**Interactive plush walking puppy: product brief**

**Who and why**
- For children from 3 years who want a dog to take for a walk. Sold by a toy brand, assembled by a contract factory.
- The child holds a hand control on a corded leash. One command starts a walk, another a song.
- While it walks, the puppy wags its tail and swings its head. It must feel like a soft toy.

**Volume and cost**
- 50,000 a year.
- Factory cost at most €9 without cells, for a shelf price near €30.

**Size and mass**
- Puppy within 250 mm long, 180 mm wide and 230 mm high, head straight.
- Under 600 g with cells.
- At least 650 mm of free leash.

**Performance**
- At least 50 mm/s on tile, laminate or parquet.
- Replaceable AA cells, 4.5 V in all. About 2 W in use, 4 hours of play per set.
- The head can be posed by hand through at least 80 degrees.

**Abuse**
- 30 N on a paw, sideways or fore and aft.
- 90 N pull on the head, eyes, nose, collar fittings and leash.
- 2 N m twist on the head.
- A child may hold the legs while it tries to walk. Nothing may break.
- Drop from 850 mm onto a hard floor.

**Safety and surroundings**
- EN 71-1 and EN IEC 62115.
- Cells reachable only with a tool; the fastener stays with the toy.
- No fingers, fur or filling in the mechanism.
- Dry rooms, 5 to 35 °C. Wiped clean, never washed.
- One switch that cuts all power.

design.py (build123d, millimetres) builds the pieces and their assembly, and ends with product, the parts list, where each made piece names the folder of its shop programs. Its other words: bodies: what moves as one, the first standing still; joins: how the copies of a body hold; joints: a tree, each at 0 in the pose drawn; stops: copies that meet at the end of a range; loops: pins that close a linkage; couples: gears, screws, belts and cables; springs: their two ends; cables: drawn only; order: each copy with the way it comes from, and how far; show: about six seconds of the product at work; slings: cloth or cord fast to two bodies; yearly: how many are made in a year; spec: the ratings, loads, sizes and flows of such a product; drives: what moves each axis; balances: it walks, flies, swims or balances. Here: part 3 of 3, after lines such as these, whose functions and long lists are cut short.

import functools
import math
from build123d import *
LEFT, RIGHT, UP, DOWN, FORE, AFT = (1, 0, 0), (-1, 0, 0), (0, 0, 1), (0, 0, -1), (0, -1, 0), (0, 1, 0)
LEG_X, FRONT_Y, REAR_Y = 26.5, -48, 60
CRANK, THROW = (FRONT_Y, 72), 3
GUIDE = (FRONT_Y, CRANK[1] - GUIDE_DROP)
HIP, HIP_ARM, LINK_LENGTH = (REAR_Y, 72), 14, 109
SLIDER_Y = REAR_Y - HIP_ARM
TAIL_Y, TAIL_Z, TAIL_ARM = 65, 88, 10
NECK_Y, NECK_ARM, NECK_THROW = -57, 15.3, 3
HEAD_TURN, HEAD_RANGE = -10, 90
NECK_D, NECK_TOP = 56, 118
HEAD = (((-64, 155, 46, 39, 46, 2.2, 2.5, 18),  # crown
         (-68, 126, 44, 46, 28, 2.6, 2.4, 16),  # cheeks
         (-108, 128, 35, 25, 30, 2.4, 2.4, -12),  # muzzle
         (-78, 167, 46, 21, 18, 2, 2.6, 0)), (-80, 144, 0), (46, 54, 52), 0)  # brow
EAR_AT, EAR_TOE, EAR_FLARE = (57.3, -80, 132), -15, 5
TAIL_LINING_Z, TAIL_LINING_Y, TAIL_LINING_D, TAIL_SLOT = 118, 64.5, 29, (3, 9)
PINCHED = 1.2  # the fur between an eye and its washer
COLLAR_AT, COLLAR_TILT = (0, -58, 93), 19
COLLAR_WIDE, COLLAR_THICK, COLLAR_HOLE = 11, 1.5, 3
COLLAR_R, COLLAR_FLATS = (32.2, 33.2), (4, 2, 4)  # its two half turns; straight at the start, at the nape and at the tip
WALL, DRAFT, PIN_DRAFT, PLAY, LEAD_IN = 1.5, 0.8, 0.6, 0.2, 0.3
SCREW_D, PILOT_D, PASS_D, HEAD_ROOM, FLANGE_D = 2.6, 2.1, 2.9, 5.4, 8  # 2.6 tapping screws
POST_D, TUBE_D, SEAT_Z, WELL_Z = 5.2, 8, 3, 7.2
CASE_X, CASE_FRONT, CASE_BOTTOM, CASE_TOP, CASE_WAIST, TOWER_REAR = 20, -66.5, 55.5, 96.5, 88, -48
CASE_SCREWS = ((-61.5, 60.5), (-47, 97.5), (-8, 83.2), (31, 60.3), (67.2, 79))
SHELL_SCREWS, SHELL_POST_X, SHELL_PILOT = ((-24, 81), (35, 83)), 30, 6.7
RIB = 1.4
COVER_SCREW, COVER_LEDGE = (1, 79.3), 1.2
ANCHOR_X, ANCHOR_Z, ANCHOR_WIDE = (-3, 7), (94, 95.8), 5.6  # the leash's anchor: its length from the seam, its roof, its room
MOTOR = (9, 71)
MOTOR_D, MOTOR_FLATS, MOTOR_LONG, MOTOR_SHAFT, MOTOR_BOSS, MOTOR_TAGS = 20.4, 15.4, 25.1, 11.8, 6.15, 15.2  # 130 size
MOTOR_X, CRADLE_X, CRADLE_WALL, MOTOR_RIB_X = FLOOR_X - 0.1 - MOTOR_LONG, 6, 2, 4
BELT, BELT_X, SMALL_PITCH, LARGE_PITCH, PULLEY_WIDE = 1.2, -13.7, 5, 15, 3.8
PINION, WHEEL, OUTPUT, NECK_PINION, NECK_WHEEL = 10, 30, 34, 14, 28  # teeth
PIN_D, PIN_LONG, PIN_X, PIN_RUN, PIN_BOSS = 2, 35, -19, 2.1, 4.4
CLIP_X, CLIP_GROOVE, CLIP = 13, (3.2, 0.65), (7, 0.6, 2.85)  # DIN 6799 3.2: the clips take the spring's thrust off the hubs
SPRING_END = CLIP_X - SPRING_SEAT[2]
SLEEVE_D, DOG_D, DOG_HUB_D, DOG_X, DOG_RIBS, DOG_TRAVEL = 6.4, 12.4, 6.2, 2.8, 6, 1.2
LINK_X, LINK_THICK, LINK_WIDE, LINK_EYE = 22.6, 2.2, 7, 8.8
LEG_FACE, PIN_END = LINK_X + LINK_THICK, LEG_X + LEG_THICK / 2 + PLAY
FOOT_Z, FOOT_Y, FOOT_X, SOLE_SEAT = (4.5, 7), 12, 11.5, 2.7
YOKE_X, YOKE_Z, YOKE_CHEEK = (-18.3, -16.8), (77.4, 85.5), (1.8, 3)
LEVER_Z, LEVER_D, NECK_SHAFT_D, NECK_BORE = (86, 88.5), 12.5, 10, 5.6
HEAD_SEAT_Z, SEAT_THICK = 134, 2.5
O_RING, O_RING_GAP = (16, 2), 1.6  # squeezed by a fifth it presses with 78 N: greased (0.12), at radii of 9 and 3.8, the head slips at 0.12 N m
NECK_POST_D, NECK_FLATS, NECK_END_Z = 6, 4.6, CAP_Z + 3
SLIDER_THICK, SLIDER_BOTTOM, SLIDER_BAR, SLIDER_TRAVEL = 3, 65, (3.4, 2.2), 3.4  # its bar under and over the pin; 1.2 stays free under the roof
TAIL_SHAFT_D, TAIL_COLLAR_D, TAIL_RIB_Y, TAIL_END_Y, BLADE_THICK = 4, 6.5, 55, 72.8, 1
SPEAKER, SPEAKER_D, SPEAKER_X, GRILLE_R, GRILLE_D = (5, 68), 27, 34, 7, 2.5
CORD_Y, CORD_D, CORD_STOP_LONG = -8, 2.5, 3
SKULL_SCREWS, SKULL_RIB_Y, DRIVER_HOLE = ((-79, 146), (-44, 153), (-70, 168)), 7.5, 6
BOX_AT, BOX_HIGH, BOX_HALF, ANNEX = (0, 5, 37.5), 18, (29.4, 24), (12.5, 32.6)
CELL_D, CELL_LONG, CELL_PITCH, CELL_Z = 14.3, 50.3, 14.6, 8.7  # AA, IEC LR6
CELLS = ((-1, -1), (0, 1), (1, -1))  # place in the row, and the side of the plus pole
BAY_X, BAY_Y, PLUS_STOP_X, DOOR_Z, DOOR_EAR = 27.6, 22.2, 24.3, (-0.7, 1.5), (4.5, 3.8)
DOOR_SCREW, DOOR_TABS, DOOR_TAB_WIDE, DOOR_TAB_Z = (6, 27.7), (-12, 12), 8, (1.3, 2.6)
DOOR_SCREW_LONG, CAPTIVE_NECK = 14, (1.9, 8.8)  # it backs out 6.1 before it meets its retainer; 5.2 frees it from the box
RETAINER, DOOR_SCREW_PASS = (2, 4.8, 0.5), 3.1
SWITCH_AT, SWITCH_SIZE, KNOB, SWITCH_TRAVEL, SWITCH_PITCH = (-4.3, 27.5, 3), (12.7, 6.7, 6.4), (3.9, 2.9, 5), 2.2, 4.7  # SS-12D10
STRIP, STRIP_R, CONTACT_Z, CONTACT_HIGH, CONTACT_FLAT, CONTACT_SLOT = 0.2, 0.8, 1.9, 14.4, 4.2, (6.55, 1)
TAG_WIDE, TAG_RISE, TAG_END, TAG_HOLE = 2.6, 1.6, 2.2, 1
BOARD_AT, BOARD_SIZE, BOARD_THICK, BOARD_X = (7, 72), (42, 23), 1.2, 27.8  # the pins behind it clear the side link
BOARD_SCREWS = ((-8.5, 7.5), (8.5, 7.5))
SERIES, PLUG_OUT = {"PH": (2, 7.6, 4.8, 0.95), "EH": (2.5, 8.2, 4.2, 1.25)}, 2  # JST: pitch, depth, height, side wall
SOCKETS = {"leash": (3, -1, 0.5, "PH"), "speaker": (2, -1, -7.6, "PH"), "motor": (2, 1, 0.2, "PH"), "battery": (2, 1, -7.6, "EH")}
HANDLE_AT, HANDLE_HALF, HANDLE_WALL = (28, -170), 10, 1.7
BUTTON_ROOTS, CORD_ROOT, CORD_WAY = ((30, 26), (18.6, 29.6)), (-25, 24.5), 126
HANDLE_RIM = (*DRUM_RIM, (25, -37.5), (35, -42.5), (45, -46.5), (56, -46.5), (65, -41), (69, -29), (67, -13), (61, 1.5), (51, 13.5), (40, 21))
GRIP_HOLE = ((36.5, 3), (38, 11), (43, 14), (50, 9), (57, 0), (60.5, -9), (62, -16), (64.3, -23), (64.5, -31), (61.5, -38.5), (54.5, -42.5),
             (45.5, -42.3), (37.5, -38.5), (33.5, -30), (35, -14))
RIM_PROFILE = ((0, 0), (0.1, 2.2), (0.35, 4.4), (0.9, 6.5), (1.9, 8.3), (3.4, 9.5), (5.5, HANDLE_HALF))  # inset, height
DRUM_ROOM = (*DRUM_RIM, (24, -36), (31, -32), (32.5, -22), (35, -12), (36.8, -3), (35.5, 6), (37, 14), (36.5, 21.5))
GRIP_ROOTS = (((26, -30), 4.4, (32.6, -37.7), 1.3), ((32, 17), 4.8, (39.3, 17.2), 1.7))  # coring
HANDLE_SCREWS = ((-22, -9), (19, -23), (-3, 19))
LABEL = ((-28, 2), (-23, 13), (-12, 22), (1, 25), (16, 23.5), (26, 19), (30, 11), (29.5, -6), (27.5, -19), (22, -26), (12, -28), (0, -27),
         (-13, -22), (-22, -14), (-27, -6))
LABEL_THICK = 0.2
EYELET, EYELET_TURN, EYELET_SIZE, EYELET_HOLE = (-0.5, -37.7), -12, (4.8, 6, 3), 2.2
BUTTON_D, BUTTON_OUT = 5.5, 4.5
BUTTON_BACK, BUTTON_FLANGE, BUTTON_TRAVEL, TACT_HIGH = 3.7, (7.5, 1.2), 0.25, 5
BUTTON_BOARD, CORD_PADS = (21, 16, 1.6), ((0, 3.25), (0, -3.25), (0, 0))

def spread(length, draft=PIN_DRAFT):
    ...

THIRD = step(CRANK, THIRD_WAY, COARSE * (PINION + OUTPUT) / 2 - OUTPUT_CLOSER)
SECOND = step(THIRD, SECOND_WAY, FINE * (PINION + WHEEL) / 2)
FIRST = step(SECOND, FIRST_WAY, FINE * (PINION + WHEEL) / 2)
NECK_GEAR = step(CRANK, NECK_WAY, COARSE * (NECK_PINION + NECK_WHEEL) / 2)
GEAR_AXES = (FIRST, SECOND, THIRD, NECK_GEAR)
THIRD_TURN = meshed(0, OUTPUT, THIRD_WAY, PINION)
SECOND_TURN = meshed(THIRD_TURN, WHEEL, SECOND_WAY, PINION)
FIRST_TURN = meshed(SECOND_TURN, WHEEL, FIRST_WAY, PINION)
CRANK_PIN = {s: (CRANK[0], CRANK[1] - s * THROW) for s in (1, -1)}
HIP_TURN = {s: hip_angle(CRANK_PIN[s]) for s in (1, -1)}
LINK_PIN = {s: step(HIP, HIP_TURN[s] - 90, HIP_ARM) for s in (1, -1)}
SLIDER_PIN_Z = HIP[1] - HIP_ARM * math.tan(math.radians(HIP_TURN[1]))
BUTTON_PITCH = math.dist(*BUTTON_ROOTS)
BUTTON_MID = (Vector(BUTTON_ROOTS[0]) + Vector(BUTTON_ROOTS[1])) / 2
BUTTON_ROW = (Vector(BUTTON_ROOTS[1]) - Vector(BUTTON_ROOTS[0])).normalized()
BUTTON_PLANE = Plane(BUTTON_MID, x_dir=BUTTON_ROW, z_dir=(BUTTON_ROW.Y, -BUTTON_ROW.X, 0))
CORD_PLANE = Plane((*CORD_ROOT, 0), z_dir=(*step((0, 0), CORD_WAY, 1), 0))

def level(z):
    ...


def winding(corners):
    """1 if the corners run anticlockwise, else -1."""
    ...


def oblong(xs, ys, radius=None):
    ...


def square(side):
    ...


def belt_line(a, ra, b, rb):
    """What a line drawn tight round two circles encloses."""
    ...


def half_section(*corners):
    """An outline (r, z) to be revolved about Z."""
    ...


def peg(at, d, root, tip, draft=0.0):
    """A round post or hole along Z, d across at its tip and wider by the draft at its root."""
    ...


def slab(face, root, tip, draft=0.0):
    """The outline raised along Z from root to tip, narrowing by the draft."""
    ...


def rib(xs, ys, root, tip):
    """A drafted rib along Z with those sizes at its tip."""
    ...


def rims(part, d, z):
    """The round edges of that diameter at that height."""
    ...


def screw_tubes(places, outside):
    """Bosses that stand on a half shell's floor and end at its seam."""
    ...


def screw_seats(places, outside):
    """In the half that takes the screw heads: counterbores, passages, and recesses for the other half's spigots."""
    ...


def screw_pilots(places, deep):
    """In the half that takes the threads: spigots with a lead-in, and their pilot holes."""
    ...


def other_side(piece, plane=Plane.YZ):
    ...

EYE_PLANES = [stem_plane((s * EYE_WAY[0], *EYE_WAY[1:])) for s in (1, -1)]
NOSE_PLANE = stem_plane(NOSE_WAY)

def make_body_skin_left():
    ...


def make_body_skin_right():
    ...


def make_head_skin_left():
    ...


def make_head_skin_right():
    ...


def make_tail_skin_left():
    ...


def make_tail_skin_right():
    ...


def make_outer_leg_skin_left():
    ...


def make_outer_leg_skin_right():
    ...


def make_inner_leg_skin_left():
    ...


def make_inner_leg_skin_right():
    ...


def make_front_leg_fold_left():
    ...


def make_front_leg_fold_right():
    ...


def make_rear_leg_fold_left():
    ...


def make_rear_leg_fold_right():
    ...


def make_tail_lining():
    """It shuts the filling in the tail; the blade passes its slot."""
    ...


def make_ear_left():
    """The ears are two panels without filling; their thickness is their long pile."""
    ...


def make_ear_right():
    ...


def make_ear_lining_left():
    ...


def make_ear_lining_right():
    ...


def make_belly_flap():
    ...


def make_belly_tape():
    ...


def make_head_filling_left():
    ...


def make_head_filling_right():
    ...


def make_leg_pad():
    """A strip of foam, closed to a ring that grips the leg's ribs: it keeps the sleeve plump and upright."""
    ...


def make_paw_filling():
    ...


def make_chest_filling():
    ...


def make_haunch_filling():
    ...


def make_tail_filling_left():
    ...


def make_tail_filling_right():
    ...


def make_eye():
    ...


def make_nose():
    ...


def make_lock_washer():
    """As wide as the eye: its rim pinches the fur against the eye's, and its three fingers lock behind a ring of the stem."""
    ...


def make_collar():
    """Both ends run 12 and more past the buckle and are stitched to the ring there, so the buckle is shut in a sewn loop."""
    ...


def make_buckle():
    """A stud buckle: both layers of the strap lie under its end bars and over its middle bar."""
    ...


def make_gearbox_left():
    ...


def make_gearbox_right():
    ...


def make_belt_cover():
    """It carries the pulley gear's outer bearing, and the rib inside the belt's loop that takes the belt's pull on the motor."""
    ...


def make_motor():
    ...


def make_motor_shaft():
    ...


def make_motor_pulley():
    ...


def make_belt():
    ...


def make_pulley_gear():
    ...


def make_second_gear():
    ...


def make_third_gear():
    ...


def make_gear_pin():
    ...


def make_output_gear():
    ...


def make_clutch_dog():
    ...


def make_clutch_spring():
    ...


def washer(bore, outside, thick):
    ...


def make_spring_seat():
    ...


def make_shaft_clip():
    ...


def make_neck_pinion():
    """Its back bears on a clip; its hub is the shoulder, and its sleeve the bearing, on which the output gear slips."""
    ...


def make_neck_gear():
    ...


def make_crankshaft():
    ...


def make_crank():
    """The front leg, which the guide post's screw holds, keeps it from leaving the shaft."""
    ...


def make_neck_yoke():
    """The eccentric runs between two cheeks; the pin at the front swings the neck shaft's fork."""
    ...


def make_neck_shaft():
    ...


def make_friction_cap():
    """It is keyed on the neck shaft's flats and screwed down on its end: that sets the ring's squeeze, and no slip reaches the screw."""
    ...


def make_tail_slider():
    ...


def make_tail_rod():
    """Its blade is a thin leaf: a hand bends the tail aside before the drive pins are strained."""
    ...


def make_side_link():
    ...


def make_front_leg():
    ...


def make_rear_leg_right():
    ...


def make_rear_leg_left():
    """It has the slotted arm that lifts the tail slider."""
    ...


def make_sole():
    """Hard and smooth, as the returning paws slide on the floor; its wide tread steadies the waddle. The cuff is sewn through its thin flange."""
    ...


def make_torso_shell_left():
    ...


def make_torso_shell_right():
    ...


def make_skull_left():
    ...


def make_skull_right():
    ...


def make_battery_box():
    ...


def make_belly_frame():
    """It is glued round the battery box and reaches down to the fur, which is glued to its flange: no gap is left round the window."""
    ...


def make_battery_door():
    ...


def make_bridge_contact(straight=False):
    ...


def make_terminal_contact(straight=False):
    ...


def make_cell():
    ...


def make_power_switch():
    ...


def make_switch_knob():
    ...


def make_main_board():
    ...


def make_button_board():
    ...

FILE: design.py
def socket(name):
    """JST PH or EH, side entry, with its keyway; its mouth lies at x = 0 and faces +x."""
    poles, *_, series = SOCKETS[name]
    pitch, deep, high, side = SERIES[series]
    half = poles * pitch / 2
    with BuildPart() as part:
        extrude(Plane.YZ * oblong((-half - side, half + side), (0, high)), -deep)
        with BuildSketch(Plane.YZ):
            add([oblong((-half - 0.4, half + 0.4), (0.5, high - 0.7)), oblong((-0.7, 0.7), (high - 0.8, high + 0.2))])
        extrude(amount=-5, mode=Mode.SUBTRACT)
    return part.part


def plug(name):
    poles, *_, series = SOCKETS[name]
    pitch, _, high, _ = SERIES[series]
    half = poles * pitch / 2
    with BuildPart() as part:
        extrude(Plane.YZ.offset(0.1) * oblong((-half - 0.9, half + 0.9), (0.3, high - 0.1)), PLUG_OUT - 0.1)
        extrude(Plane.YZ.offset(0.1) * oblong((-half - 0.42, half + 0.42), (0.5, high - 0.7)), -5.1)
        extrude(Plane.YZ.offset(0.1) * oblong((-0.6, 0.6), (high - 0.8, high - 0.1)), -4.1)
    return part.part


def make_wire_socket():
    return socket("motor")


def make_battery_socket():
    return socket("battery")


def make_leash_socket():
    return socket("leash")


def make_wire_plug():
    return plug("motor")


def make_battery_plug():
    return plug("battery")


def make_leash_plug():
    return plug("leash")


def make_speaker():
    r = SPEAKER_D / 2
    with BuildPart() as speaker:
        revolve(half_section((0, -0.6), (r - 1.4, -0.6), (r - 1.4, 0), (r, 0), (r, -2.4), (8, -3.2), (7, -5), (0, -5)))
    return speaker.part


def make_cord_stop():
    with BuildPart() as stop:
        with BuildSketch():
            Circle(CORD_D)
            Circle(CORD_D / 2, mode=Mode.SUBTRACT)
        extrude(amount=-CORD_STOP_LONG)
    return stop.part


def make_tact_switch():
    with BuildPart() as switch:
        extrude(square(6), 3.5)
        with Locations((0, 0, 3.5)):
            Hole(3.55 / 2, 1.5 + BUTTON_TRAVEL)
    return switch.part


def make_tact_plunger():
    with BuildPart() as plunger:
        with BuildSketch(level(TACT_HIGH)):
            Circle(3.5 / 2)
        extrude(amount=-3)
    return plunger.part


def screw(length, flange=0.0, point=2.1):
    """A pan-head tapping screw with a cross recess; a flange makes it a washer head."""
    r, head = SCREW_D / 2, 2.45
    brim = ((flange / 2, 0), (flange / 2, 0.6), (head, 0.6)) if flange else ((head, 0),)
    with BuildPart() as part:
        revolve(half_section((0, -length), (r - point / 2, -length), (r, point - length), (r, 0), *brim, (head, 1.25), (1.65, 2.15), (0, 2.15)))
        with BuildSketch(level(1)), PolarLocations(0, 2, angular_range=180):
            Rectangle(SCREW_D, 0.6)
        extrude(amount=2, mode=Mode.SUBTRACT)
    return part.part


def make_screw():
    return screw(8)


def make_door_screw():
    neck, long = CAPTIVE_NECK
    with BuildPart() as part:
        add(screw(DOOR_SCREW_LONG, point=0.8))
        revolve(Plane.XZ * oblong((neck / 2, SCREW_D), (-long, 0)), mode=Mode.SUBTRACT)
    return part.part


def make_screw_retainer():
    return washer(*RETAINER)


def make_flanged_screw():
    return screw(6, FLANGE_D)


def make_friction_ring():
    with BuildPart() as ring:
        Torus((O_RING[0] + O_RING[1]) / 2, O_RING[1] / 2)
    return ring.part


# ---------------------------------------------------------------- Handle
def rim_sections(rim, profile, way=1):
    """A smooth outline at each inset and height of the profile; way -1 grows it in place of shrinking it."""
    curve, inward, count = Edge.make_spline(rim, periodic=True), Vector(0, 0, winding(rim) * way), 64
    spots = [(curve @ (k / count), inward.cross(curve % (k / count))) for k in range(count)]
    return [Face(Wire([Edge.make_spline([p + n * inset + Vector(0, 0, z) for p, n in spots], periodic=True, parameters=list(range(count + 1)))]))
            for inset, z in profile]


def room_sections(wall):
    most = RIM_PROFILE[-1][0]
    return rim_sections(DRUM_ROOM, [(wall + inset * (1 - wall / most), z * (1 - wall / HANDLE_HALF) - 0.3 * (z == 0)) for inset, z in RIM_PROFILE])


def grip_coring():
    """Where the grip meets the drum."""
    return [slab(belt_line(*root), -0.5, 6.2, 3) for root in GRIP_ROOTS]


def handle_notches():
    return [CORD_PLANE * peg((0, 0), CORD_D + 0.1, -3, 2), *(BUTTON_PLANE * peg((s * BUTTON_PITCH / 2, 0), BUTTON_D + 0.3, -3, 2) for s in (1, -1))]


def handle_half(top):
    (wide, high, thick), floor = BUTTON_BOARD, HANDLE_HALF - HANDLE_WALL
    board = Plane(BUTTON_MID, x_dir=-BUTTON_ROW) * Pos(0, -BUTTON_BACK - TACT_HIGH - thick / 2)
    with BuildPart() as half:
        loft(rim_sections(HANDLE_RIM, RIM_PROFILE))
        loft(rim_sections(GRIP_HOLE, [(0.8 * inset, z * 1.04 - 0.3) for inset, z in RIM_PROFILE], -1), mode=Mode.SUBTRACT)
        loft(room_sections(HANDLE_WALL), mode=Mode.SUBTRACT)
        add(grip_coring(), mode=Mode.SUBTRACT)
        add(screw_tubes(HANDLE_SCREWS, HANDLE_HALF))

        # Ribs that back the wall where the cord stop pulls on it
        for s in (1, -1):
            ribs = Pos(CORD_ROOT) * Rot(Z=CORD_WAY) * rib((-7, 0), sorted(s * (ANCHOR_WIDE / 2 + y) for y in (0.1, RIB)), HANDLE_HALF, 0)
            add(ribs & Solid.make_loft([face.outer_wire() for face in room_sections(HANDLE_WALL / 2)]))

        # A slot for the button board's edge, notches for the buttons and the cord
        with BuildSketch(Plane(board).offset(floor + 0.5)):
            Rectangle(wide + 2.6, thick + 2.6)
        extrude(amount=-3.3)
        with BuildSketch(Plane(board)):
            Rectangle(wide + PLAY, thick + PLAY)
        extrude(amount=(high + PLAY) / 2, mode=Mode.SUBTRACT)
        add(handle_notches(), mode=Mode.SUBTRACT)
        if top:
            screw_pilots(HANDLE_SCREWS, 7)
        else:
            with BuildSketch(), Locations(Pos(EYELET) * Rot(Z=EYELET_TURN)):  # an eyelet for a wrist strap
                with Locations((0, (EYELET_SIZE[1] - EYELET_SIZE[0]) / 2)):
                    RectangleRounded(*EYELET_SIZE[:2], 0.8)
                Circle(EYELET_HOLE / 2, mode=Mode.SUBTRACT)
            extrude(amount=EYELET_SIZE[2])
            screw_seats(HANDLE_SCREWS, HANDLE_HALF)
    return half.part


def make_handle_top():
    return handle_half(top=True)


def make_handle_bottom():
    return other_side(handle_half(top=False), Plane.XY)


def button_hollow():
    return peg((0, 0), 2.2, -BUTTON_BACK, BUTTON_OUT - WALL, PIN_DRAFT)


def make_button():
    (wide, thick), r = BUTTON_FLANGE, (BUTTON_D - 0.1) / 2
    flange = thick - BUTTON_BACK
    with BuildPart() as button:
        revolve(half_section((0, -BUTTON_BACK), (wide / 2, -BUTTON_BACK), (wide / 2, flange), (r + spread(BUTTON_OUT - flange), flange),
                             (r, BUTTON_OUT), (0, BUTTON_OUT)))
        fillet(rims(button, 2 * r, BUTTON_OUT), 0.8)
        add(button_hollow(), mode=Mode.SUBTRACT)
    return button.part


def make_label():
    with BuildPart() as label:
        with BuildSketch():
            with BuildLine():
                Spline(*LABEL, periodic=True)
            make_face()
        extrude(amount=LABEL_THICK)
    return label.part


# ---------------------------------------------------------------- Places
def across(at=(0, 0), x=0.0, turn=0.0, way=1):
    """For a piece drawn as seen from the left: its Z along +x, or with way -1 along -x."""
    return Pos(x, *at) * Plane.YZ.location * Rot(Z=turn) * Rot(X=90 - 90 * way)


HEAD_PLACE = Pos(0, NECK_Y) * Rot(Z=HEAD_TURN) * Pos(0, -NECK_Y)
EAR_PLACE = {s: HEAD_PLACE * Pos(s * EAR_AT[0], *EAR_AT[1:]) * Rot(Z=s * EAR_TOE) * Rot(Y=-s * EAR_FLARE) for s in (1, -1)}
LEG_PLACES = [*(Pos(s * LEG_X, FRONT_Y, THROW - s * THROW) for s in (1, -1)),
              *(Pos(s * LEG_X, *HIP) * Rot(X=HIP_TURN[s]) * Pos(0, 0, -HIP[1]) for s in (1, -1))]
LEG_FRAMES = [place * Rot(Z=180 * (k % 2)) * across() for k, place in enumerate(LEG_PLACES)]  # their ribs face outward
LINK_TURN = {s: math.degrees(math.atan2(LINK_PIN[s][1] - CRANK_PIN[s][1], LINK_PIN[s][0] - CRANK_PIN[s][0])) for s in (1, -1)}
BOX_PLACE, HANDLE_PLACE = Pos(BOX_AT), Pos(*HANDLE_AT, HANDLE_HALF)
BOARD_PLACE, SWITCH_PLACE = across(BOARD_AT, BOARD_X), BOX_PLACE * Pos(SWITCH_AT)
SOCKET_PLACES = {name: BOARD_PLACE * Pos(end * BOARD_SIZE[0] / 2, y, BOARD_THICK) * Rot(Z=90 - 90 * end) for name, (_, end, y, _) in SOCKETS.items()}
BUTTON_PLACES = [HANDLE_PLACE * BUTTON_PLANE.location * Pos(s * BUTTON_PITCH / 2, 0) for s in (1, -1)]
BUTTON_BOARD_PLACE = HANDLE_PLACE * BUTTON_PLANE.location * Pos(0, 0, -BUTTON_BACK - TACT_HIGH - BUTTON_BOARD[2])
COLLAR_PLACE = Pos(COLLAR_AT) * Rot(X=COLLAR_TILT) * Plane((0, -COLLAR_R[0] - COLLAR_THICK, 0), x_dir=(-1, 0, 0), z_dir=(0, 1, 0)).location


def contact_place(end, y):
    return BOX_PLACE * Plane((end * BAY_X, y, CONTACT_Z), x_dir=(0, -end, 0), z_dir=(-end, 0, 0)).location


if __name__ == "__main__":
    pin, crank, link = make_gear_pin(), make_crank(), make_side_link()
    front_leg, sole, clip, leg_pad, paw_filling = make_front_leg(), make_sole(), make_shaft_clip(), make_leg_pad(), make_paw_filling()
    long_screw, flanged_screw = make_screw(), make_flanged_screw()
    cell, bridge, terminal = make_cell(), make_bridge_contact(), make_terminal_contact()
    wire_socket, wire_plug, cord_stop = make_wire_socket(), make_wire_plug(), make_cord_stop()
    eye, lock_washer, button, tact, plunger = make_eye(), make_lock_washer(), make_button(), make_tact_switch(), make_tact_plunger()
    outer_left, inner_left = make_outer_leg_skin_left(), make_inner_leg_skin_left()
    outer_right, inner_right = make_outer_leg_skin_right(), make_inner_leg_skin_right()
    small_sockets = [SOCKET_PLACES[name] for name in ("speaker", "motor")]
    assembly = Compound(children=[
        across() * make_gearbox_right(),  # Gearbox right-1
        across() * make_gearbox_left(),  # Gearbox left-1
        across() * make_belt_cover(),  # Belt cover-1
        across(MOTOR, MOTOR_X) * make_motor(),  # Motor-1
        across(MOTOR, MOTOR_X) * make_motor_shaft(),  # Motor shaft-1
        across(MOTOR) * make_motor_pulley(),  # Motor pulley-1
        across(x=BELT_X) * make_belt(),  # Belt-1
        across(FIRST, turn=FIRST_TURN) * make_pulley_gear(),  # Pulley gear-1
        across(SECOND, turn=SECOND_TURN) * make_second_gear(),  # Second gear-1
        across(THIRD, turn=THIRD_TURN) * make_third_gear(),  # Third gear-1
        across(NECK_GEAR) * make_neck_gear(),  # Neck gear-1
        *[across(at, PIN_X) * pin for at in GEAR_AXES],  # Gear pin
        across(CRANK) * make_crankshaft(),  # Crankshaft-1
        across(CRANK) * make_neck_pinion(),  # Neck pinion-1
        across(CRANK) * make_output_gear(),  # Output gear-1
        across(CRANK) * make_clutch_dog(),  # Clutch dog-1
        across(CRANK, DOG_X) * make_clutch_spring(),  # Clutch spring-1
        across(CRANK, SPRING_END) * make_spring_seat(),  # Spring seat-1
        *[across(CRANK, s * CLIP_X, way=s) * clip for s in (1, -1)],  # Shaft clip
        *[across(CRANK, way=s) * crank for s in (1, -1)],  # Crank
        across() * make_neck_yoke(),  # Neck yoke-1
        Pos(0, NECK_Y) * make_neck_shaft(),  # Neck shaft-1
        Pos(0, NECK_Y, HEAD_SEAT_Z + SEAT_THICK + O_RING_GAP / 2) * make_friction_ring(),  # Friction ring-1
        Pos(0, NECK_Y) * make_friction_cap(),  # Friction cap-1
        Pos(0, SLIDER_Y) * Rot(X=90) * make_tail_slider(),  # Tail slider-1
        across() * make_tail_rod(),  # Tail rod-1
        *[across(CRANK_PIN[s], s * LINK_X, LINK_TURN[s], s) * link for s in (1, -1)],  # Side link
        *[place * front_leg for place in LEG_FRAMES[:2]],  # Front leg
        LEG_FRAMES[2] * make_rear_leg_left(),  # Rear leg left-1
        LEG_FRAMES[3] * make_rear_leg_right(),  # Rear leg right-1
        *[place * sole for place in LEG_PLACES],  # Sole
        *[across(at, s * PIN_END, way=s) * flanged_screw for s in (1, -1) for at in (CRANK_PIN[s], GUIDE, HIP, LINK_PIN[s])],  # Flanged screw
        across(SHELL_SCREWS[0], YOKE_X[1] + PLAY) * flanged_screw,  # Flanged screw-9
        *[across(at, SEAT_Z) * long_screw for at in CASE_SCREWS],  # Screw
        *[across(at, s * (SHELL_POST_X + 2), way=s) * long_screw for s in (1, -1) for at in SHELL_SCREWS],  # Screw
        *[HEAD_PLACE * across(at, SEAT_Z) * long_screw for at in SKULL_SCREWS],  # Screw
        *[HANDLE_PLACE * Pos(*at, -SEAT_Z) * Rot(X=180) * long_screw for at in HANDLE_SCREWS],  # Screw
        *[place * Pos(0, 0, SOLE_SEAT) * Rot(X=180) * long_screw for place in LEG_PLACES],  # Screw
        *[BOARD_PLACE * Pos(*at, BOARD_THICK) * long_screw for at in BOARD_SCREWS],  # Screw
        across(COVER_SCREW, -CASE_X, way=-1) * long_screw,  # Screw-22
        Pos(0, NECK_Y, NECK_END_Z + WALL) * long_screw,  # Screw-23
        BOX_PLACE * Pos(*DOOR_SCREW, DOOR_Z[0]) * Rot(X=180) * make_door_screw(),  # Door screw-1
        BOX_PLACE * Pos(*DOOR_SCREW, DOOR_Z[1]) * make_screw_retainer(),  # Screw retainer-1
        BOX_PLACE * make_battery_box(),  # Battery box-1
        make_belly_frame(),  # Belly frame-1
        BOX_PLACE * make_battery_door(),  # Battery door-1
        *[contact_place(s, -s * CELL_PITCH / 2) * bridge for s in (1, -1)],  # Bridge contact
        *[contact_place(s, s * CELL_PITCH) * terminal for s in (1, -1)],  # Terminal contact
        *[BOX_PLACE * Pos(-way * CELL_LONG / 2, k * CELL_PITCH, CELL_Z) * Rot(Y=way * 90) * cell for k, way in CELLS],  # Cell
        SWITCH_PLACE * make_power_switch(),  # Power switch-1
        SWITCH_PLACE * Pos(SWITCH_TRAVEL / 2, 0) * make_switch_knob(),  # Switch knob-1
        BOARD_PLACE * make_main_board(),  # Main board-1
        *[place * wire_socket for place in small_sockets],  # Wire socket
        *[place * wire_plug for place in small_sockets],  # Wire plug
        SOCKET_PLACES["battery"] * make_battery_socket(),  # Battery socket-1
        SOCKET_PLACES["battery"] * make_battery_plug(),  # Battery plug-1
        SOCKET_PLACES["leash"] * make_leash_socket(),  # Leash socket-1
        SOCKET_PLACES["leash"] * make_leash_plug(),  # Leash plug-1
        across(SPEAKER, -SPEAKER_X, way=-1) * make_speaker(),  # Speaker-1
        Pos(0, CORD_Y, ANCHOR_Z[0] - 0.1) * cord_stop,  # Cord stop-1
        HANDLE_PLACE * CORD_PLANE.location * Pos(0, 0, -HANDLE_WALL - 0.3) * cord_stop,  # Cord stop-2
        make_torso_shell_left(),  # Torso shell left-1

        make_torso_shell_right(),  # Torso shell right-1
        HEAD_PLACE * across() * make_skull_left(),  # Skull left-1
        HEAD_PLACE * across() * make_skull_right(),  # Skull right-1
        make_body_skin_left(),  # Body skin left-1
        make_body_skin_right(),  # Body skin right-1
        make_belly_flap(),  # Belly flap-1
        make_belly_tape(),  # Belly tape-1
        *[place * outer_left for place in LEG_PLACES[::2]],  # Outer leg skin left
        *[place * inner_left for place in LEG_PLACES[::2]],  # Inner leg skin left
        *[place * outer_right for place in LEG_PLACES[1::2]],  # Outer leg skin right
        *[place * inner_right for place in LEG_PLACES[1::2]],  # Inner leg skin right
        *[place * leg_pad for place in LEG_PLACES],  # Leg pad
        *[place * paw_filling for place in LEG_PLACES],  # Paw filling
        Pos(LEG_X, FRONT_Y) * make_front_leg_fold_left(),  # Front leg fold left-1
        Pos(-LEG_X, FRONT_Y) * make_front_leg_fold_right(),  # Front leg fold right-1
        Pos(LEG_X, REAR_Y) * make_rear_leg_fold_left(),  # Rear leg fold left-1
        Pos(-LEG_X, REAR_Y) * make_rear_leg_fold_right(),  # Rear leg fold right-1
        make_chest_filling(),  # Chest filling-1
        make_haunch_filling(),  # Haunch filling-1
        Pos(0, TAIL_LINING_Y, TAIL_LINING_Z) * make_tail_lining(),  # Tail lining-1
        make_tail_skin_left(),  # Tail skin left-1
        make_tail_skin_right(),  # Tail skin right-1
        make_tail_filling_left(),  # Tail filling left-1
        make_tail_filling_right(),  # Tail filling right-1
        HEAD_PLACE * make_head_skin_left(),  # Head skin left-1
        HEAD_PLACE * make_head_skin_right(),  # Head skin right-1
        HEAD_PLACE * make_head_filling_left(),  # Head filling left-1
        HEAD_PLACE * make_head_filling_right(),  # Head filling right-1
        EAR_PLACE[1] * make_ear_left(),  # Ear left-1
        EAR_PLACE[1] * make_ear_lining_left(),  # Ear lining left-1
        EAR_PLACE[-1] * make_ear_right(),  # Ear right-1
        EAR_PLACE[-1] * make_ear_lining_right(),  # Ear lining right-1
        *[HEAD_PLACE * plane.location * eye for plane in EYE_PLANES],  # Eye
        HEAD_PLACE * NOSE_PLANE.location * make_nose(),  # Nose-1
        *[HEAD_PLACE * plane.location * Pos(0, 0, -PINCHED) * lock_washer for plane in (*EYE_PLANES, NOSE_PLANE)],  # Lock washer
        COLLAR_PLACE * make_collar(),  # Collar-1
        COLLAR_PLACE * make_buckle(),  # Buckle-1
        HANDLE_PLACE * make_handle_bottom(),  # Handle bottom-1
        HANDLE_PLACE * make_handle_top(),  # Handle top-1
        HANDLE_PLACE * Pos(0, 0, HANDLE_HALF) * make_label(),  # Label-1
        BUTTON_BOARD_PLACE * make_button_board(),  # Button board-1
        *[place * Pos(0, 0, -BUTTON_BACK - TACT_HIGH) * tact for place in BUTTON_PLACES],  # Tact switch
        *[place * Pos(0, 0, -BUTTON_BACK - TACT_HIGH) * plunger for place in BUTTON_PLACES],  # Tact plunger
        *[place * button for place in BUTTON_PLACES],  # Button
    ])


# ---------------------------------------------------------------- Product
CREAM, TAN, BROWN = "#e6d9bd fabric", "#d9b26f fabric", "#8a6238 plastic"
FRAME, WHITE = "#e8e6df plastic", "white plastic"
SIDES = ((1, "left", 1), (-1, "right", 2))
LEGS = [*((f"front {side} leg", f"Front leg-{n}", n, side, 1) for _, side, n in SIDES),
        *((f"rear {side} leg", f"Rear leg {side}-1", 2 + n, side, 2) for _, side, n in SIDES)]
WIRE_D, CORE_D, CORES = 0.9, 0.8, ("white plastic", "green plastic", "black plastic")


def copies(name, *numbers):
    return [f"{name}-{n}" for n in numbers]


def spot(place, *at):
    return tuple(round(v, 2) for v in (place * Pos(*at)).position)


def heading(place, way):
    return tuple(round(v, 4) for v in (place * Pos(way)).position - place.position)


def made(material, finish, *names, **more):
    return {name: {"folder": name.lower().replace(" ", "_"), "material": material, "finish": finish, **more} for name in names}


def hinge(name, on, at, axis=LEFT, **more):
    return {"name": name, "type": "hinge", "on": on, "moves": name, "at": at, "axis": axis, **more}


def slide(name, at, axis, **more):
    return {"name": name, "type": "slide", "on": "torso", "moves": name, "at": at, "axis": axis, **more}


def bought(what, material, finish, grams, **more):
    return {"bought": what, "material": material, "finish": finish, "grams": grams, **more}


def tapping(start, end):
    return [{"male": True, "d": SCREW_D, "pitch": -1.17, "from": [0, 0, -start], "to": [0, 0, -end]}]


def pin_in_slot(slotted, pinned, at, axis, along):
    return {"type": "slot", "between": [slotted, pinned], "at": at, "axis": axis, "along": along}


def put(names, way=None, travel=40, **more):
    return {"put": [names] if isinstance(names, str) else names, **({"from": way, "travel": travel} if way else {}), **more}


def unit(name, steps, way, travel=60, **more):
    return [{"group": name, "steps": steps}, put("@" + name, way, travel, **more)]


def cable(d, finish, points, start=None, end=None):
    """Runs smoothly through the points; it leaves the first along start and reaches the last along end."""
    at = [Vector(p) for p in points]
    legs = [(b - a).normalized() for a, b in zip(at, at[1:])]
    ways = [Vector(start or legs[0]), *(a + b for a, b in zip(legs, legs[1:])), Vector(end or legs[-1])]
    through = [["torso", [round(v, 2) for v in p], [round(v, 3) for v in w.normalized()]] for p, w in zip(at, ways)]
    return {"d": d, "finish": finish, "through": through}


def pole(name, k):
    """Where the wire of a pole leaves its plug."""
    poles, *_, series = SOCKETS[name]
    pitch, _, high, _ = SERIES[series]
    return spot(SOCKET_PLACES[name], PLUG_OUT, (k - (poles - 1) / 2) * pitch, high / 2)


TAG = {s: spot(contact_place(s, s * CELL_PITCH), 0, CONTACT_HIGH + TAG_RISE + STRIP_R + STRIP + 0.3, -STRIP_R - TAG_END / 2) for s in (1, -1)}
SWITCH_PIN = [spot(SWITCH_PLACE, x, 0.5, SWITCH_SIZE[2] + 4.5) for x in (0, SWITCH_PITCH)]  # the pins that the knob joins as drawn: switched on
MOTOR_TAG = [(CASE_X + 0.9, MOTOR[0] + s * (MOTOR_TAGS / 2), MOTOR[1] + 1) for s in (1, -1)]
CORD_MOUTH = HANDLE_PLACE * CORD_PLANE.location
CORD_END = (0, CORD_Y, ANCHOR_Z[0] - 0.1 - CORD_STOP_LONG)
LEASH = ((-7, -133, 8), (-22, -113, 7), (-52, -92, 6), (-78, -88, 6), (-99, -94, 5), (-110, -110, 1.5), (-103, -130, 1.5), (-80, -153, 1.5),
         (-67, -167, 1.5), (-69, -179, 1.5), (-80, -183, 1.5), (-89, -176, 1.5), (-85, -165, 2.5), (-74, -162, 4.5), (-65, -169, 4.5),
         (-70, -179, 5), (-89, -175, 6), (-108, -155, 7), (-116, -130, 6), (-109, -113, 5), (-92, -103, 2), (-82, -86, 1.5), (-81, -59, 1.5),
         (-81, -24, 1.5), (-80, 20, 2), (-70, 48, 22), (-60, 45, 65), (-44, 25, 105), (-20, 5, 126), (-3, -6, 118))
EYE_OUT = [heading(HEAD_PLACE * plane.location, UP) for plane in (*EYE_PLANES, NOSE_PLANE)]
HEAD_SIDE = {s: heading(HEAD_PLACE, (s, 0, 0)) for s in (1, -1)}
BUTTON_WAY = heading(BUTTON_PLACES[0], UP)
MOTOR_TYPE, SWITCH_TYPE = "130-size brushed DC motor 4.5 V 0.3 A, 7500 rpm, knurled shaft", "slide switch SS-12D10, 125 V 2 A"
TACT_TYPE = "tact switch 6 x 6 x 5, 12 V 50 mA"
FILLINGS = {"Head filling left": 6, "Head filling right": 6, "Tail filling left": 1, "Tail filling right": 1,
            "Paw filling": 0.2, "Chest filling": 0.6, "Haunch filling": 0.3}  # grams
FOLD = {body: f"{body.split()[0].title()} leg fold {side}" for body, _, _, side, _ in LEGS}


def leg_drive(s, side):
    """The crank pin of one side carries the front leg and the link to the rear leg."""
    return [hinge(f"front {side} leg", "crank", (s * LEG_X, *CRANK_PIN[s])),
            hinge(f"{side} link", "crank", (s * (LINK_X + LINK_THICK / 2), *CRANK_PIN[s])),
            hinge(f"rear {side} leg", "torso", (s * LEG_X, *HIP))]


def fit_legs(s, side, n):
    way, screws = (s, 0, 0), copies("Flanged screw", *range(4 * n - 3, 4 * n + 1))
    return [put(f"Side link-{n}", way), put([f"Front leg-{n}", f"Rear leg {side}-1"], way), put(screws, way)]


def sew_leg(body, side, k):
    inward = RIGHT if side == "left" else LEFT
    sleeve = [put(f"Outer leg skin {side}-{k}"), put(f"Inner leg skin {side}-{k}", inward)]
    return [put(FOLD[body] + "-1", DOWN, 60), *unit(body + " sleeve", sleeve, DOWN)]


def lock_stem(stem, k):
    """An eye or the nose goes through the sewn fur from outside; its washer comes in through the neck's opening."""
    start = Vector(spot(HEAD_PLACE * (*EYE_PLANES, NOSE_PLANE)[k - 1].location, 0, 0, -12))
    way_out = [Vector(EYE_OUT[k - 1]) * -12, Vector(0, NECK_Y, HEAD[1][1]) - start, Vector(DOWN) * 70]
    return [put(stem, EYE_OUT[k - 1]), put(f"Lock washer-{k}", path=[[round(v, 2) for v in move] for move in way_out])]


product = {
    "name": "Plush walking puppy with corded leash",
    "yearly": 50000,
    "pieces": {
        **made("ABS", FRAME, "Gearbox right", "Gearbox left", "Torso shell left", "Torso shell right", "Skull left", "Skull right",
               "Belt cover", "Battery box", "Belly frame", "Battery door", "Front leg", "Rear leg left", "Rear leg right"),
        **made("acetal (POM)", WHITE, "Motor pulley", "Pulley gear", "Third gear", "Neck pinion", "Clutch dog", "Crank", "Side link",
               "Neck yoke", "Neck shaft", "Friction cap", "Tail slider"),
        **made("PA6", "#efe8d0 plastic", "Second gear", "Output gear", "Neck gear", "Tail rod"),
        **made("steel C45", "zinc steel", "Crankshaft"),
        **made("spring steel", "steel", "Clutch spring"),
        **made("stainless spring steel 301", "nickel", "Bridge contact", "Terminal contact", flexible=True, set=True),
        **made("PP", "#d8c7a4 plastic", "Sole"),
        **made("FR4", "green", "Main board", "Button board"),
        **made("fabric", CREAM, "Body skin left", "Body skin right", "Belly flap", "Head skin left", "Head skin right", "Tail skin left",
               "Tail skin right", "Outer leg skin left", "Outer leg skin right", "Inner leg skin left", "Inner leg skin right",
               *FOLD.values(), "Tail lining"),
        **made("fabric", TAN, "Ear left", "Ear right", "Ear lining left", "Ear lining right"),
        **made("foam", "white", "Leg pad"),
        **made("ABS", "black plastic", "Eye", "Nose"),
        **made("leather", "#2e1d16 leather", "Collar"),
        **made("zinc", "chrome", "Buckle"),
        **made("ABS", BROWN, "Handle top", "Handle bottom", "Button"),
        **made("PET", "#4a3a94 plastic", "Label"),
        "Motor": bought(MOTOR_TYPE, "steel", "zinc steel", 23),
        "Motor shaft": bought(MOTOR_TYPE, "steel", "steel", 0.9),
        "Belt": bought("square drive belt 1.2 x 1.2, 22 inside diameter", "rubber NBR", "black rubber", 0.2),
        "Gear pin": bought("knurled dowel pin 2 x 35", "steel", "steel", 0.9),
        "Screw": {"bought": "TAPPING 2.6x8"},
        "Door screw": bought("captive tapping screw 2.6 x 14", "steel", "zinc steel", 0.5, threads=tapping(CAPTIVE_NECK[1], DOOR_SCREW_LONG)),
        "Flanged screw": bought("washer-head tapping screw 2.6 x 6", "steel", "zinc steel", 0.5, threads=tapping(0, 6)),
        "Screw retainer": bought("retaining washer for captive 2.6 screws", "PA6", WHITE, 0.01, flexible=True),
        "Spring seat": {"bought": "ISO7089 M4"},
        "Shaft clip": {"bought": "DIN6799 3.2"},
        "Friction ring": {"bought": "ORING 16x2"},
        "Cell": {"bought": "CELL AA", "finish": "#b98a2e paint", "grams": 23},
        "Power switch": bought(SWITCH_TYPE, "steel", "steel", 1.3),
        "Switch knob": bought(SWITCH_TYPE, "PA6", "black plastic", 0.1),
        "Wire socket": bought("JST PH socket S2B-PH-K, 2 A", "PA6", WHITE, 0.2),
        "Wire plug": bought("JST PH plug PHR-2, 2 A", "PA6", WHITE, 0.1),
        "Battery socket": bought("JST EH socket S2B-EH, 3 A", "PA6", WHITE, 0.2),
        "Battery plug": bought("JST EH plug EHR-2, 3 A", "PA6", WHITE, 0.1),
        "Leash socket": bought("JST PH socket S3B-PH-K, 2 A", "PA6", WHITE, 0.3),
        "Leash plug": bought("JST PH plug PHR-3, 2 A", "PA6", WHITE, 0.1),
        "Speaker": bought("speaker 27 mm, 8 ohm 0.5 W", "steel", "zinc steel", 6),
        "Cord stop": bought("crimp-on cord stop for 2.5 mm cord", "brass C260", "brass", 0.4),
        "Tact switch": bought(TACT_TYPE, "PA6", "black plastic", 0.2),
        "Tact plunger": bought(TACT_TYPE, "PA6", "black plastic", 0.05),
        "Lock washer": bought("safety-eye lock washer 15 mm", "PA6", WHITE, 0.2, flexible=True),
        "Belly tape": bought("hook-and-loop tape", "fabric", CREAM, 0.1),
        **{name: bought(f"bonded polyester wadding, {grams} g", "foam", "white", grams) for name, grams in FILLINGS.items()},
    },
    "bodies": {
        "torso": ["Gearbox right-1", "Gearbox left-1"],
        # The output gear turns with the crankshaft only until the clutch lets go
        "crank": ["Crankshaft-1", "Neck pinion-1", "Output gear-1", "Clutch spring-1", "Spring seat-1", *copies("Shaft clip", 1, 2),
                  *copies("Crank", 1, 2), *copies("Flanged screw", 1, 5)],
        "clutch": ["Clutch dog-1"],
        "third gear": ["Third gear-1", "Gear pin-3"],
        "second gear": ["Second gear-1", "Gear pin-2"],
        "pulley gear": ["Pulley gear-1", "Gear pin-1"],
        "rotor": ["Motor shaft-1", "Motor pulley-1"],
        **{body: [leg, f"Sole-{n}", f"Screw-{15 + n}", f"Leg pad-{n}", f"Paw filling-{n}", f"Outer leg skin {side}-{k}", f"Inner leg skin {side}-{k}"]
           for body, leg, n, side, k in LEGS},
        **{f"{side} link": [f"Side link-{n}", f"Flanged screw-{4 * n}"] for _, side, n in SIDES},
        "tail slider": ["Tail slider-1"],
        "tail": ["Tail rod-1", "Tail skin left-1", "Tail skin right-1", "Tail filling left-1", "Tail filling right-1", "Tail lining-1"],
        "neck gear": ["Neck gear-1", "Gear pin-4"],
        "neck yoke": ["Neck yoke-1"],
        "neck": ["Neck shaft-1", "Friction ring-1", "Friction cap-1", "Screw-23"],
        "head": ["Skull left-1", "Skull right-1", *copies("Screw", 10, 11, 12), "Head skin left-1", "Head skin right-1",
                 "Head filling left-1", "Head filling right-1", "Ear left-1", "Ear right-1", "Ear lining left-1", "Ear lining right-1",
                 *copies("Eye", 1, 2), "Nose-1", *copies("Lock washer", 1, 2, 3)],
        "power": ["Switch knob-1"],
        "walk button": ["Button-1", "Tact plunger-1"],
        "song button": ["Button-2", "Tact plunger-2"],
    },
    "joins": [
        ["Motor pulley-1", "Motor shaft-1", "press"],
        *[[f"{gear} gear-1", f"Gear pin-{n}", "press"] for n, gear in enumerate(("Pulley", "Second", "Third", "Neck"), 1)],
        *[[hub, "Crankshaft-1", "press"] for hub in ("Neck pinion-1", "Crank-1", "Crank-2")],
        *[[f"{kind} contact-{n}", "Battery box-1", "stake"] for kind in ("Bridge", "Terminal") for n in (1, 2)],
        ["Power switch-1", "Battery box-1", "glue"], ["Speaker-1", "Torso shell right-1", "glue"], ["Label-1", "Handle top-1", "glue"],
        *[[name, "Main board-1", "solder"] for name in (*copies("Wire socket", 1, 2), "Battery socket-1", "Leash socket-1")],
        *[[f"Wire plug-{n}", f"Wire socket-{n}", "press"] for n in (1, 2)],
        ["Battery plug-1", "Battery socket-1", "press"], ["Leash plug-1", "Leash socket-1", "press"],
        *[[f"Tact switch-{n}", "Button board-1", "solder"] for n in (1, 2)],
        *[[f"{part} skin left-1", f"{part} skin right-1", "sew"] for part in ("Body", "Head", "Tail")],
        ["Belly frame-1", "Battery box-1", "glue"],
        # The body's fur is glued to the belly frame's flange and to the shells' rim at the neck, the head's round the skull's cup
        *[[f"Body skin {side}-1", other, "glue"] for _, side, _ in SIDES for other in ("Belly frame-1", f"Torso shell {side}-1")],
        *[[f"Head skin {side}-1", f"Skull {side}-1", "glue"] for _, side, _ in SIDES],
        *[[f"Ear lining {side}-1", f"{panel} {side}-1", "sew"] for _, side, _ in SIDES for panel in ("Ear", "Head skin")],
        *[[f"Outer leg skin {side}-{k}", f"Inner leg skin {side}-{k}", "sew"] for _, _, _, side, k in LEGS],
        *[[f"{half} leg skin {side}-{k}", other, "sew"] for body, _, n, side, k in LEGS for half in ("Outer", "Inner")
          for other in (FOLD[body] + "-1", f"Sole-{n}")],
        *[[FOLD[body] + "-1", f"Body skin {side}-1", "sew"] for body, _, _, side, _ in LEGS],
        *[[f"Tail skin {side}-1", other, "sew"] for _, side, _ in SIDES for other in (f"Body skin {side}-1", "Tail lining-1")],
        ["Tail lining-1", "Tail rod-1", "glue"],
        *[[f"{part} filling-1", "Body skin left-1", "glue"] for part in ("Chest", "Haunch")],
        *[[f"Leg pad-{n}", leg, "glue"] for _, leg, n, _, _ in LEGS],
        ["Belly flap-1", "Body skin left-1", "sew"], ["Belly tape-1", "Body skin left-1", "sew"],
        *[[f"Lock washer-{n}", stem, "snap"] for n, stem in enumerate(("Eye-1", "Eye-2", "Nose-1"), 1)],
        ["Nose-1", "Head skin left-1", "glue"],  # a drop behind it keeps it upright; the washer takes the pull
        ["Collar-1", "Body skin left-1", "sew"],
    ],
    "joints": [
        hinge("crank", "torso", (0, *CRANK), RIGHT),
        slide("clutch", (DOG_X, *CRANK), LEFT, on="crank", range=[0, DOG_TRAVEL]),
        *[hinge(name, "torso", (0, *at), RIGHT)
          for name, at in (("third gear", THIRD), ("second gear", SECOND), ("pulley gear", FIRST), ("rotor", MOTOR), ("neck gear", NECK_GEAR))],
        *leg_drive(1, "left"),
        *leg_drive(-1, "right"),
        slide("tail slider", (0, SLIDER_Y, SLIDER_PIN_Z), UP, range=[-2.9, SLIDER_TRAVEL]),
        hinge("tail", "torso", (0, TAIL_Y, TAIL_Z), AFT),
        slide("neck yoke", (YOKE_X[1], *NECK_GEAR), AFT, range=[-NECK_THROW, NECK_THROW]),
        hinge("neck", "torso", (0, NECK_Y, NECK_TOP), UP),
        # The head's stops are on the gearbox, so this range holds with the neck centred; at a stop the neck slips under it
        hinge("head", "neck", (0, NECK_Y, HEAD_SEAT_Z), UP, range=[-HEAD_RANGE / 2 - HEAD_TURN, HEAD_RANGE / 2 - HEAD_TURN],
              holds_by=["Friction ring-1", "Skull left-1"]),
        slide("power", spot(SWITCH_PLACE, 0, 0, 0), RIGHT, range=[0, SWITCH_TRAVEL], holds_by=["Power switch-1", "Switch knob-1"]),
        *[slide(name, spot(place, 0, 0, 0), heading(place, DOWN), range=[0, BUTTON_TRAVEL], holds_by="hand")
          for name, place in zip(("walk button", "song button"), BUTTON_PLACES)],
    ],
    "stops": [{"joint": "head", "at": s * HEAD_RANGE / 2 - HEAD_TURN, "between": [f"Skull {side}-1", f"Gearbox {side}-1"]}
              for s, side in ((1, "right"), (-1, "left"))],
    "loops": [
        *[pin_in_slot(f"front {side} leg", "torso", (s * LEG_X, *GUIDE), LEFT, UP) for s, side, _ in SIDES],
        *[{"between": [f"{side} link", f"rear {side} leg"], "at": (s * LEG_X, *LINK_PIN[s]), "axis": LEFT} for s, side, _ in SIDES],
        pin_in_slot("rear left leg", "tail slider", (LEG_X, SLIDER_Y, SLIDER_PIN_Z), LEFT, heading(LEG_PLACES[2], AFT)),
        pin_in_slot("tail", "tail slider", (TAIL_ARM, TAIL_RIB_Y - 2.7, TAIL_Z), AFT, LEFT),
        pin_in_slot("neck yoke", "neck gear", (YOKE_X[1] + YOKE_CHEEK[1] / 2, NECK_GEAR[0], NECK_GEAR[1] + NECK_THROW), LEFT, UP),
        pin_in_slot("neck", "neck yoke", (-NECK_ARM, NECK_Y, sum(LEVER_Z) / 2), UP, LEFT),
    ],
    "couples": [
        {"follows": "third gear", "drive": "crank", "ratio": -OUTPUT / PINION, "between": ["Third gear-1", "Output gear-1"]},
        {"follows": "second gear", "drive": "third gear", "ratio": -WHEEL / PINION, "between": ["Second gear-1", "Third gear-1"]},
        {"follows": "pulley gear", "drive": "second gear", "ratio": -WHEEL / PINION, "between": ["Pulley gear-1", "Second gear-1"]},
        {"follows": "rotor", "drive": "pulley gear", "between": ["Motor pulley-1", "Pulley gear-1"], "belt": "Belt-1"},
        {"follows": "neck gear", "drive": "crank", "ratio": -NECK_PINION / NECK_WHEEL, "between": ["Neck gear-1", "Neck pinion-1"]},
    ],
    "slings": [*[[FOLD[body] + "-1", "torso", body] for body, *_ in LEGS], *[[f"Tail skin {side}-1", "torso", "tail"] for _, side, _ in SIDES]],
    "springs": [{"copy": "Clutch spring-1", "from": ["clutch", (DOG_X, *CRANK)], "to": ["crank", (SPRING_END, *CRANK)]}],
    # 0.8 mN m at 7,500 rpm through 92:1 at 60 %; the peak is where the clutch lets go
    "drives": [{"joint": "crank", "by": ["Motor-1", "Motor shaft-1"], "rated": 0.045, "peak": 0.11, "speed": 490}],
    "balances": True,  # it walks, and it also stands without power
    # Rail: 4.5 V from three AA cells, through the slide switch, a 0.75 A resettable fuse and a MOSFET that blocks reversed cells;
    # 0.45 A walking and singing, 0.8 A with the clutch slipping, 1.2 A at the start.
    # Motor: low-side MOSFET with flyback diode, red and blue wires, behind a resettable fuse of its own that holds 0.35 A and trips at 0.75 A;
    # the chip ends each walk after 10 s, even with the button held. Speaker: transistor stage, two yellow wires.
    # Buttons: two inputs and ground through the three-core leash. The slide switch is the stop: it cuts the whole rail.
    "cables": [
        cable(WIRE_D, "red plastic", [TAG[-1], (-28, 10, 57.5), (-28, 27, 56.5), (-22, 33, 53), (-12.5, 33.4, 52), (-9, 33.9, 52), SWITCH_PIN[0]], AFT, LEFT),
        cable(WIRE_D, "red plastic", [SWITCH_PIN[1], (2.2, 33, 53.4), (6, 33, 54.2), (12.5, 32.7, 53), (25, 34, 53), (31.5, 36, 60), pole("battery", 1)],
              LEFT, FORE),
        cable(WIRE_D, "black plastic", [TAG[1], (30.3, 29.5, 57.2), (31.4, 33.3, 60.3), pole("battery", 0)], (0.3, 1, 0), FORE),
        cable(WIRE_D, "red plastic", [MOTOR_TAG[0], (21.2, 24, 74), (22.5, 31, 74), (27, 35, 73.5), pole("motor", 1)], (0, 1, 0.3), FORE),
        cable(WIRE_D, "blue plastic", [MOTOR_TAG[1], (21, 9, 75), (21, 19, 75), (21.2, 25, 72.5), (22.5, 31, 71), (27, 35, 71), pole("motor", 0)],
              (0, 1, 0.6), FORE),
        *[cable(WIRE_D, "yellow plastic", [(-31.2, 2 + 6 * k, 77), (-25, 1 + 2 * k, 86), (-15, 2 * k, 90), (15, 2 * k, 90), (27, -2 + 2 * k, 87),
                                           (32.5 + k, -10, 79), (34.5 + k, -18, 73), (34, -22 + k, 67 - k), pole("speaker", k)],
                (1, 0, 1), AFT) for k in (0, 1)],
        *[cable(CORE_D, colour, [CORD_END, (4, CORD_Y + 1 - k, 89.2), (18, -11 - k, 89.5), (27, -15.5 - k, 85.5),
                                 (30, -18.6 - 0.7 * k, 77.5 - 1.5 * k), pole("leash", k)], DOWN, AFT) for k, colour in enumerate(CORES)],
        cable(CORD_D, BROWN, [spot(CORD_MOUTH, 0, 0, -5), spot(CORD_MOUTH, 0, 0, 2), *LEASH, (0, CORD_Y, 104), CORD_END], heading(CORD_MOUTH, UP), DOWN),
        *[cable(CORE_D, colour, [spot(CORD_MOUTH, 0, 0, -5), spot(HANDLE_PLACE, -14, 13, z / 2), spot(HANDLE_PLACE, 0, 9, z),
                                 spot(HANDLE_PLACE, 16, 11, z), spot(BUTTON_BOARD_PLACE, x, z, 0)], heading(CORD_MOUTH, DOWN), BUTTON_WAY)
          for (x, z), colour in zip(CORD_PADS, CORES)],
    ],
    "order": [
        # The gearbox is built up in its right half
        put("Gearbox right-1"), put("Belt cover-1", RIGHT), put("Screw-22", RIGHT), put("Neck yoke-1", LEFT), put("Flanged screw-9", LEFT),
        *unit("neck gear", [put("Gear pin-4"), put("Neck gear-1", RIGHT)], LEFT),
        *unit("pulley gear", [put("Gear pin-1"), put("Pulley gear-1", RIGHT)], LEFT),
        *unit("motor", [put(["Motor-1", "Motor shaft-1"]), put("Motor pulley-1", RIGHT)], LEFT),
        put("Belt-1", in_place="wound"),  # an endless band, laid in before the pulleys and stretched by an eighth over them
        *unit("second gear", [put("Gear pin-2"), put("Second gear-1", RIGHT)], LEFT),
        *unit("third gear", [put("Gear pin-3"), put("Third gear-1", RIGHT)], LEFT),
        put("Crank-2", RIGHT),
        *unit("crankshaft", [put("Crankshaft-1"), put("Neck pinion-1", RIGHT), put("Shaft clip-2", FORE), put("Output gear-1", LEFT),
                             put("Clutch dog-1", LEFT), put("Clutch spring-1", LEFT), put("Spring seat-1", LEFT), put("Shaft clip-1", FORE)], LEFT),
        put("Neck shaft-1", LEFT), put("Tail rod-1", LEFT), put("Tail slider-1", LEFT),
        *unit("battery box", [put("Battery box-1"), put([*copies("Bridge contact", 1, 2), *copies("Terminal contact", 1, 2)], DOWN),
                              put(["Power switch-1", "Switch knob-1"], UP)], LEFT),
        put("Gearbox left-1", LEFT), put(copies("Screw", 1, 2, 3, 4, 5), LEFT),
        put("Crank-1", LEFT),  # pressed on against a shim, which sets the crankshaft's end play

        # Legs, board and shells
        *[move for side in SIDES for move in fit_legs(*side)],
        *unit("main board", [put("Main board-1"), put([*copies("Wire socket", 1, 2), "Battery socket-1", "Leash socket-1"], LEFT),
                             put(["Wire plug-1", "Leash plug-1"], FORE), put(["Wire plug-2", "Battery plug-1"], AFT)], LEFT),
        put(copies("Screw", 20, 21), LEFT), put("Cord stop-1", LEFT),
        *unit("right shell", [put("Torso shell right-1"), put("Speaker-1", LEFT)], RIGHT), put(copies("Screw", 8, 9), RIGHT),
        put("Torso shell left-1", LEFT, 60), put(copies("Screw", 6, 7), LEFT),

        # Padding; then the coat, sewn by machine but for its belly seam, is pulled on, closed, and glued to the belly frame
        put("Belly frame-1", DOWN), put(["Chest filling-1", "Haunch filling-1"], DOWN, 60),
        *[move for n, place in enumerate(LEG_PLACES, 1) for move in (put(f"Leg pad-{n}", heading(place, DOWN), 60), put(f"Paw filling-{n}", FORE, 12))],
        put("Tail lining-1", in_place="opened"), *[put(f"Tail filling {side}-1", (s, 0, 0)) for s, side, _ in SIDES],
        *unit("coat", [put("Body skin left-1"), put("Body skin right-1", RIGHT, 80),
                       *[move for body, _, _, side, k in LEGS for move in sew_leg(body, side, k)],
                       *unit("tail fur", [put("Tail skin left-1"), put("Tail skin right-1", RIGHT)], UP)], None, in_place="opened"),
        put(copies("Sole", 1, 2, 3, 4), DOWN), put(copies("Screw", 16, 17, 18, 19), DOWN),
        *unit("collar", [put("Collar-1"), put("Buckle-1", along="Collar-1")], UP, 80),

        # The skull is shut round the loose friction cap and set on the neck; only then is the cap screwed down, through the crown
        *unit("skull", [put("Skull right-1"), *unit("friction cap", [put("Friction cap-1"), put("Friction ring-1", DOWN)], HEAD_SIDE[1]),
                        put("Skull left-1", HEAD_SIDE[1]), put(copies("Screw", 10, 11, 12), HEAD_SIDE[1])], UP),
        put("Screw-23", UP, 60),

        # The face is sewn and gets its eyes and nose before it is pulled over the wadding
        *[put(f"Head filling {side}-1", HEAD_SIDE[s], 60) for s, side, _ in SIDES],
        *unit("face", [put("Head skin left-1"), put("Head skin right-1", HEAD_SIDE[-1]),
                       *[put(f"{panel} {side}-1", HEAD_SIDE[s]) for s, side, _ in SIDES for panel in ("Ear lining", "Ear")],
                       *[move for k, stem in enumerate(("Eye-1", "Eye-2", "Nose-1"), 1) for move in lock_stem(stem, k)]], None,
              path=[(0, 0, 30), [6 * v for v in heading(HEAD_PLACE, FORE)], (0, 0, 90)]),

        # Handle, cells and flap
        *unit("handle", [
            put("Handle bottom-1"),
            *unit("button board", [put("Button board-1"), *[put([f"Tact switch-{n}", f"Tact plunger-{n}"], BUTTON_WAY) for n in (1, 2)]], UP),
            put([*copies("Button", 1, 2), "Cord stop-2"], UP), put("Handle top-1", UP), put(copies("Screw", 13, 14, 15), DOWN), put("Label-1", UP)], FORE),
        *[put(cell, DOWN, 60) for cell in copies("Cell", 1, 2, 3)],
        put("Screw retainer-1", DOWN),
        put("Battery door-1", path=[(0, 3, -1), (0, 0, -50)], turn={"at": spot(BOX_PLACE, 0, -BAY_Y - 0.3, 1.2), "axis": RIGHT, "angle": 20}),
        put("Door screw-1", DOWN), put("Belly tape-1", DOWN), put("Belly flap-1", DOWN),
    ],
    "show": [
        {"move": {"walk button": BUTTON_TRAVEL}, "seconds": 0.3}, {"move": {"walk button": 0}, "seconds": 0.2},
        {"move": {"crank": 1440}, "seconds": 3, "steady": True},
        {"move": {"head": 45}, "seconds": 0.8}, {"move": {"head": -30}, "seconds": 1}, {"move": {"head": 0}, "seconds": 0.7},
    ],
    "spec": {
        "grams": 470,
        "volts": 4.5, "watts": 2, "run_hours": 4,
        "loads": [  # a child's hand, and the toy standard's pull of 90 N
            *[{"on": leg, "newtons": 30, "way": way, "at": spot(LEG_PLACES[n - 1], 0, 0, 12)} for _, leg, n, _, _ in LEGS[::2] for way in (LEFT, RIGHT)],
            {"on": "Front leg-1", "newtons": 30, "way": FORE, "at": spot(LEG_PLACES[0], 0, 0, 12)},
            {"on": "Skull left-1", "newtons": 90, "way": UP},
            {"on": "Buckle-1", "newtons": 90, "way": heading(COLLAR_PLACE, DOWN)},
            {"on": "Eye-1", "newtons": 90, "way": EYE_OUT[0]},
            {"on": "Nose-1", "newtons": 90, "way": EYE_OUT[2]},
            {"joint": "head", "newton_metres": 2},
        ],
    },
}
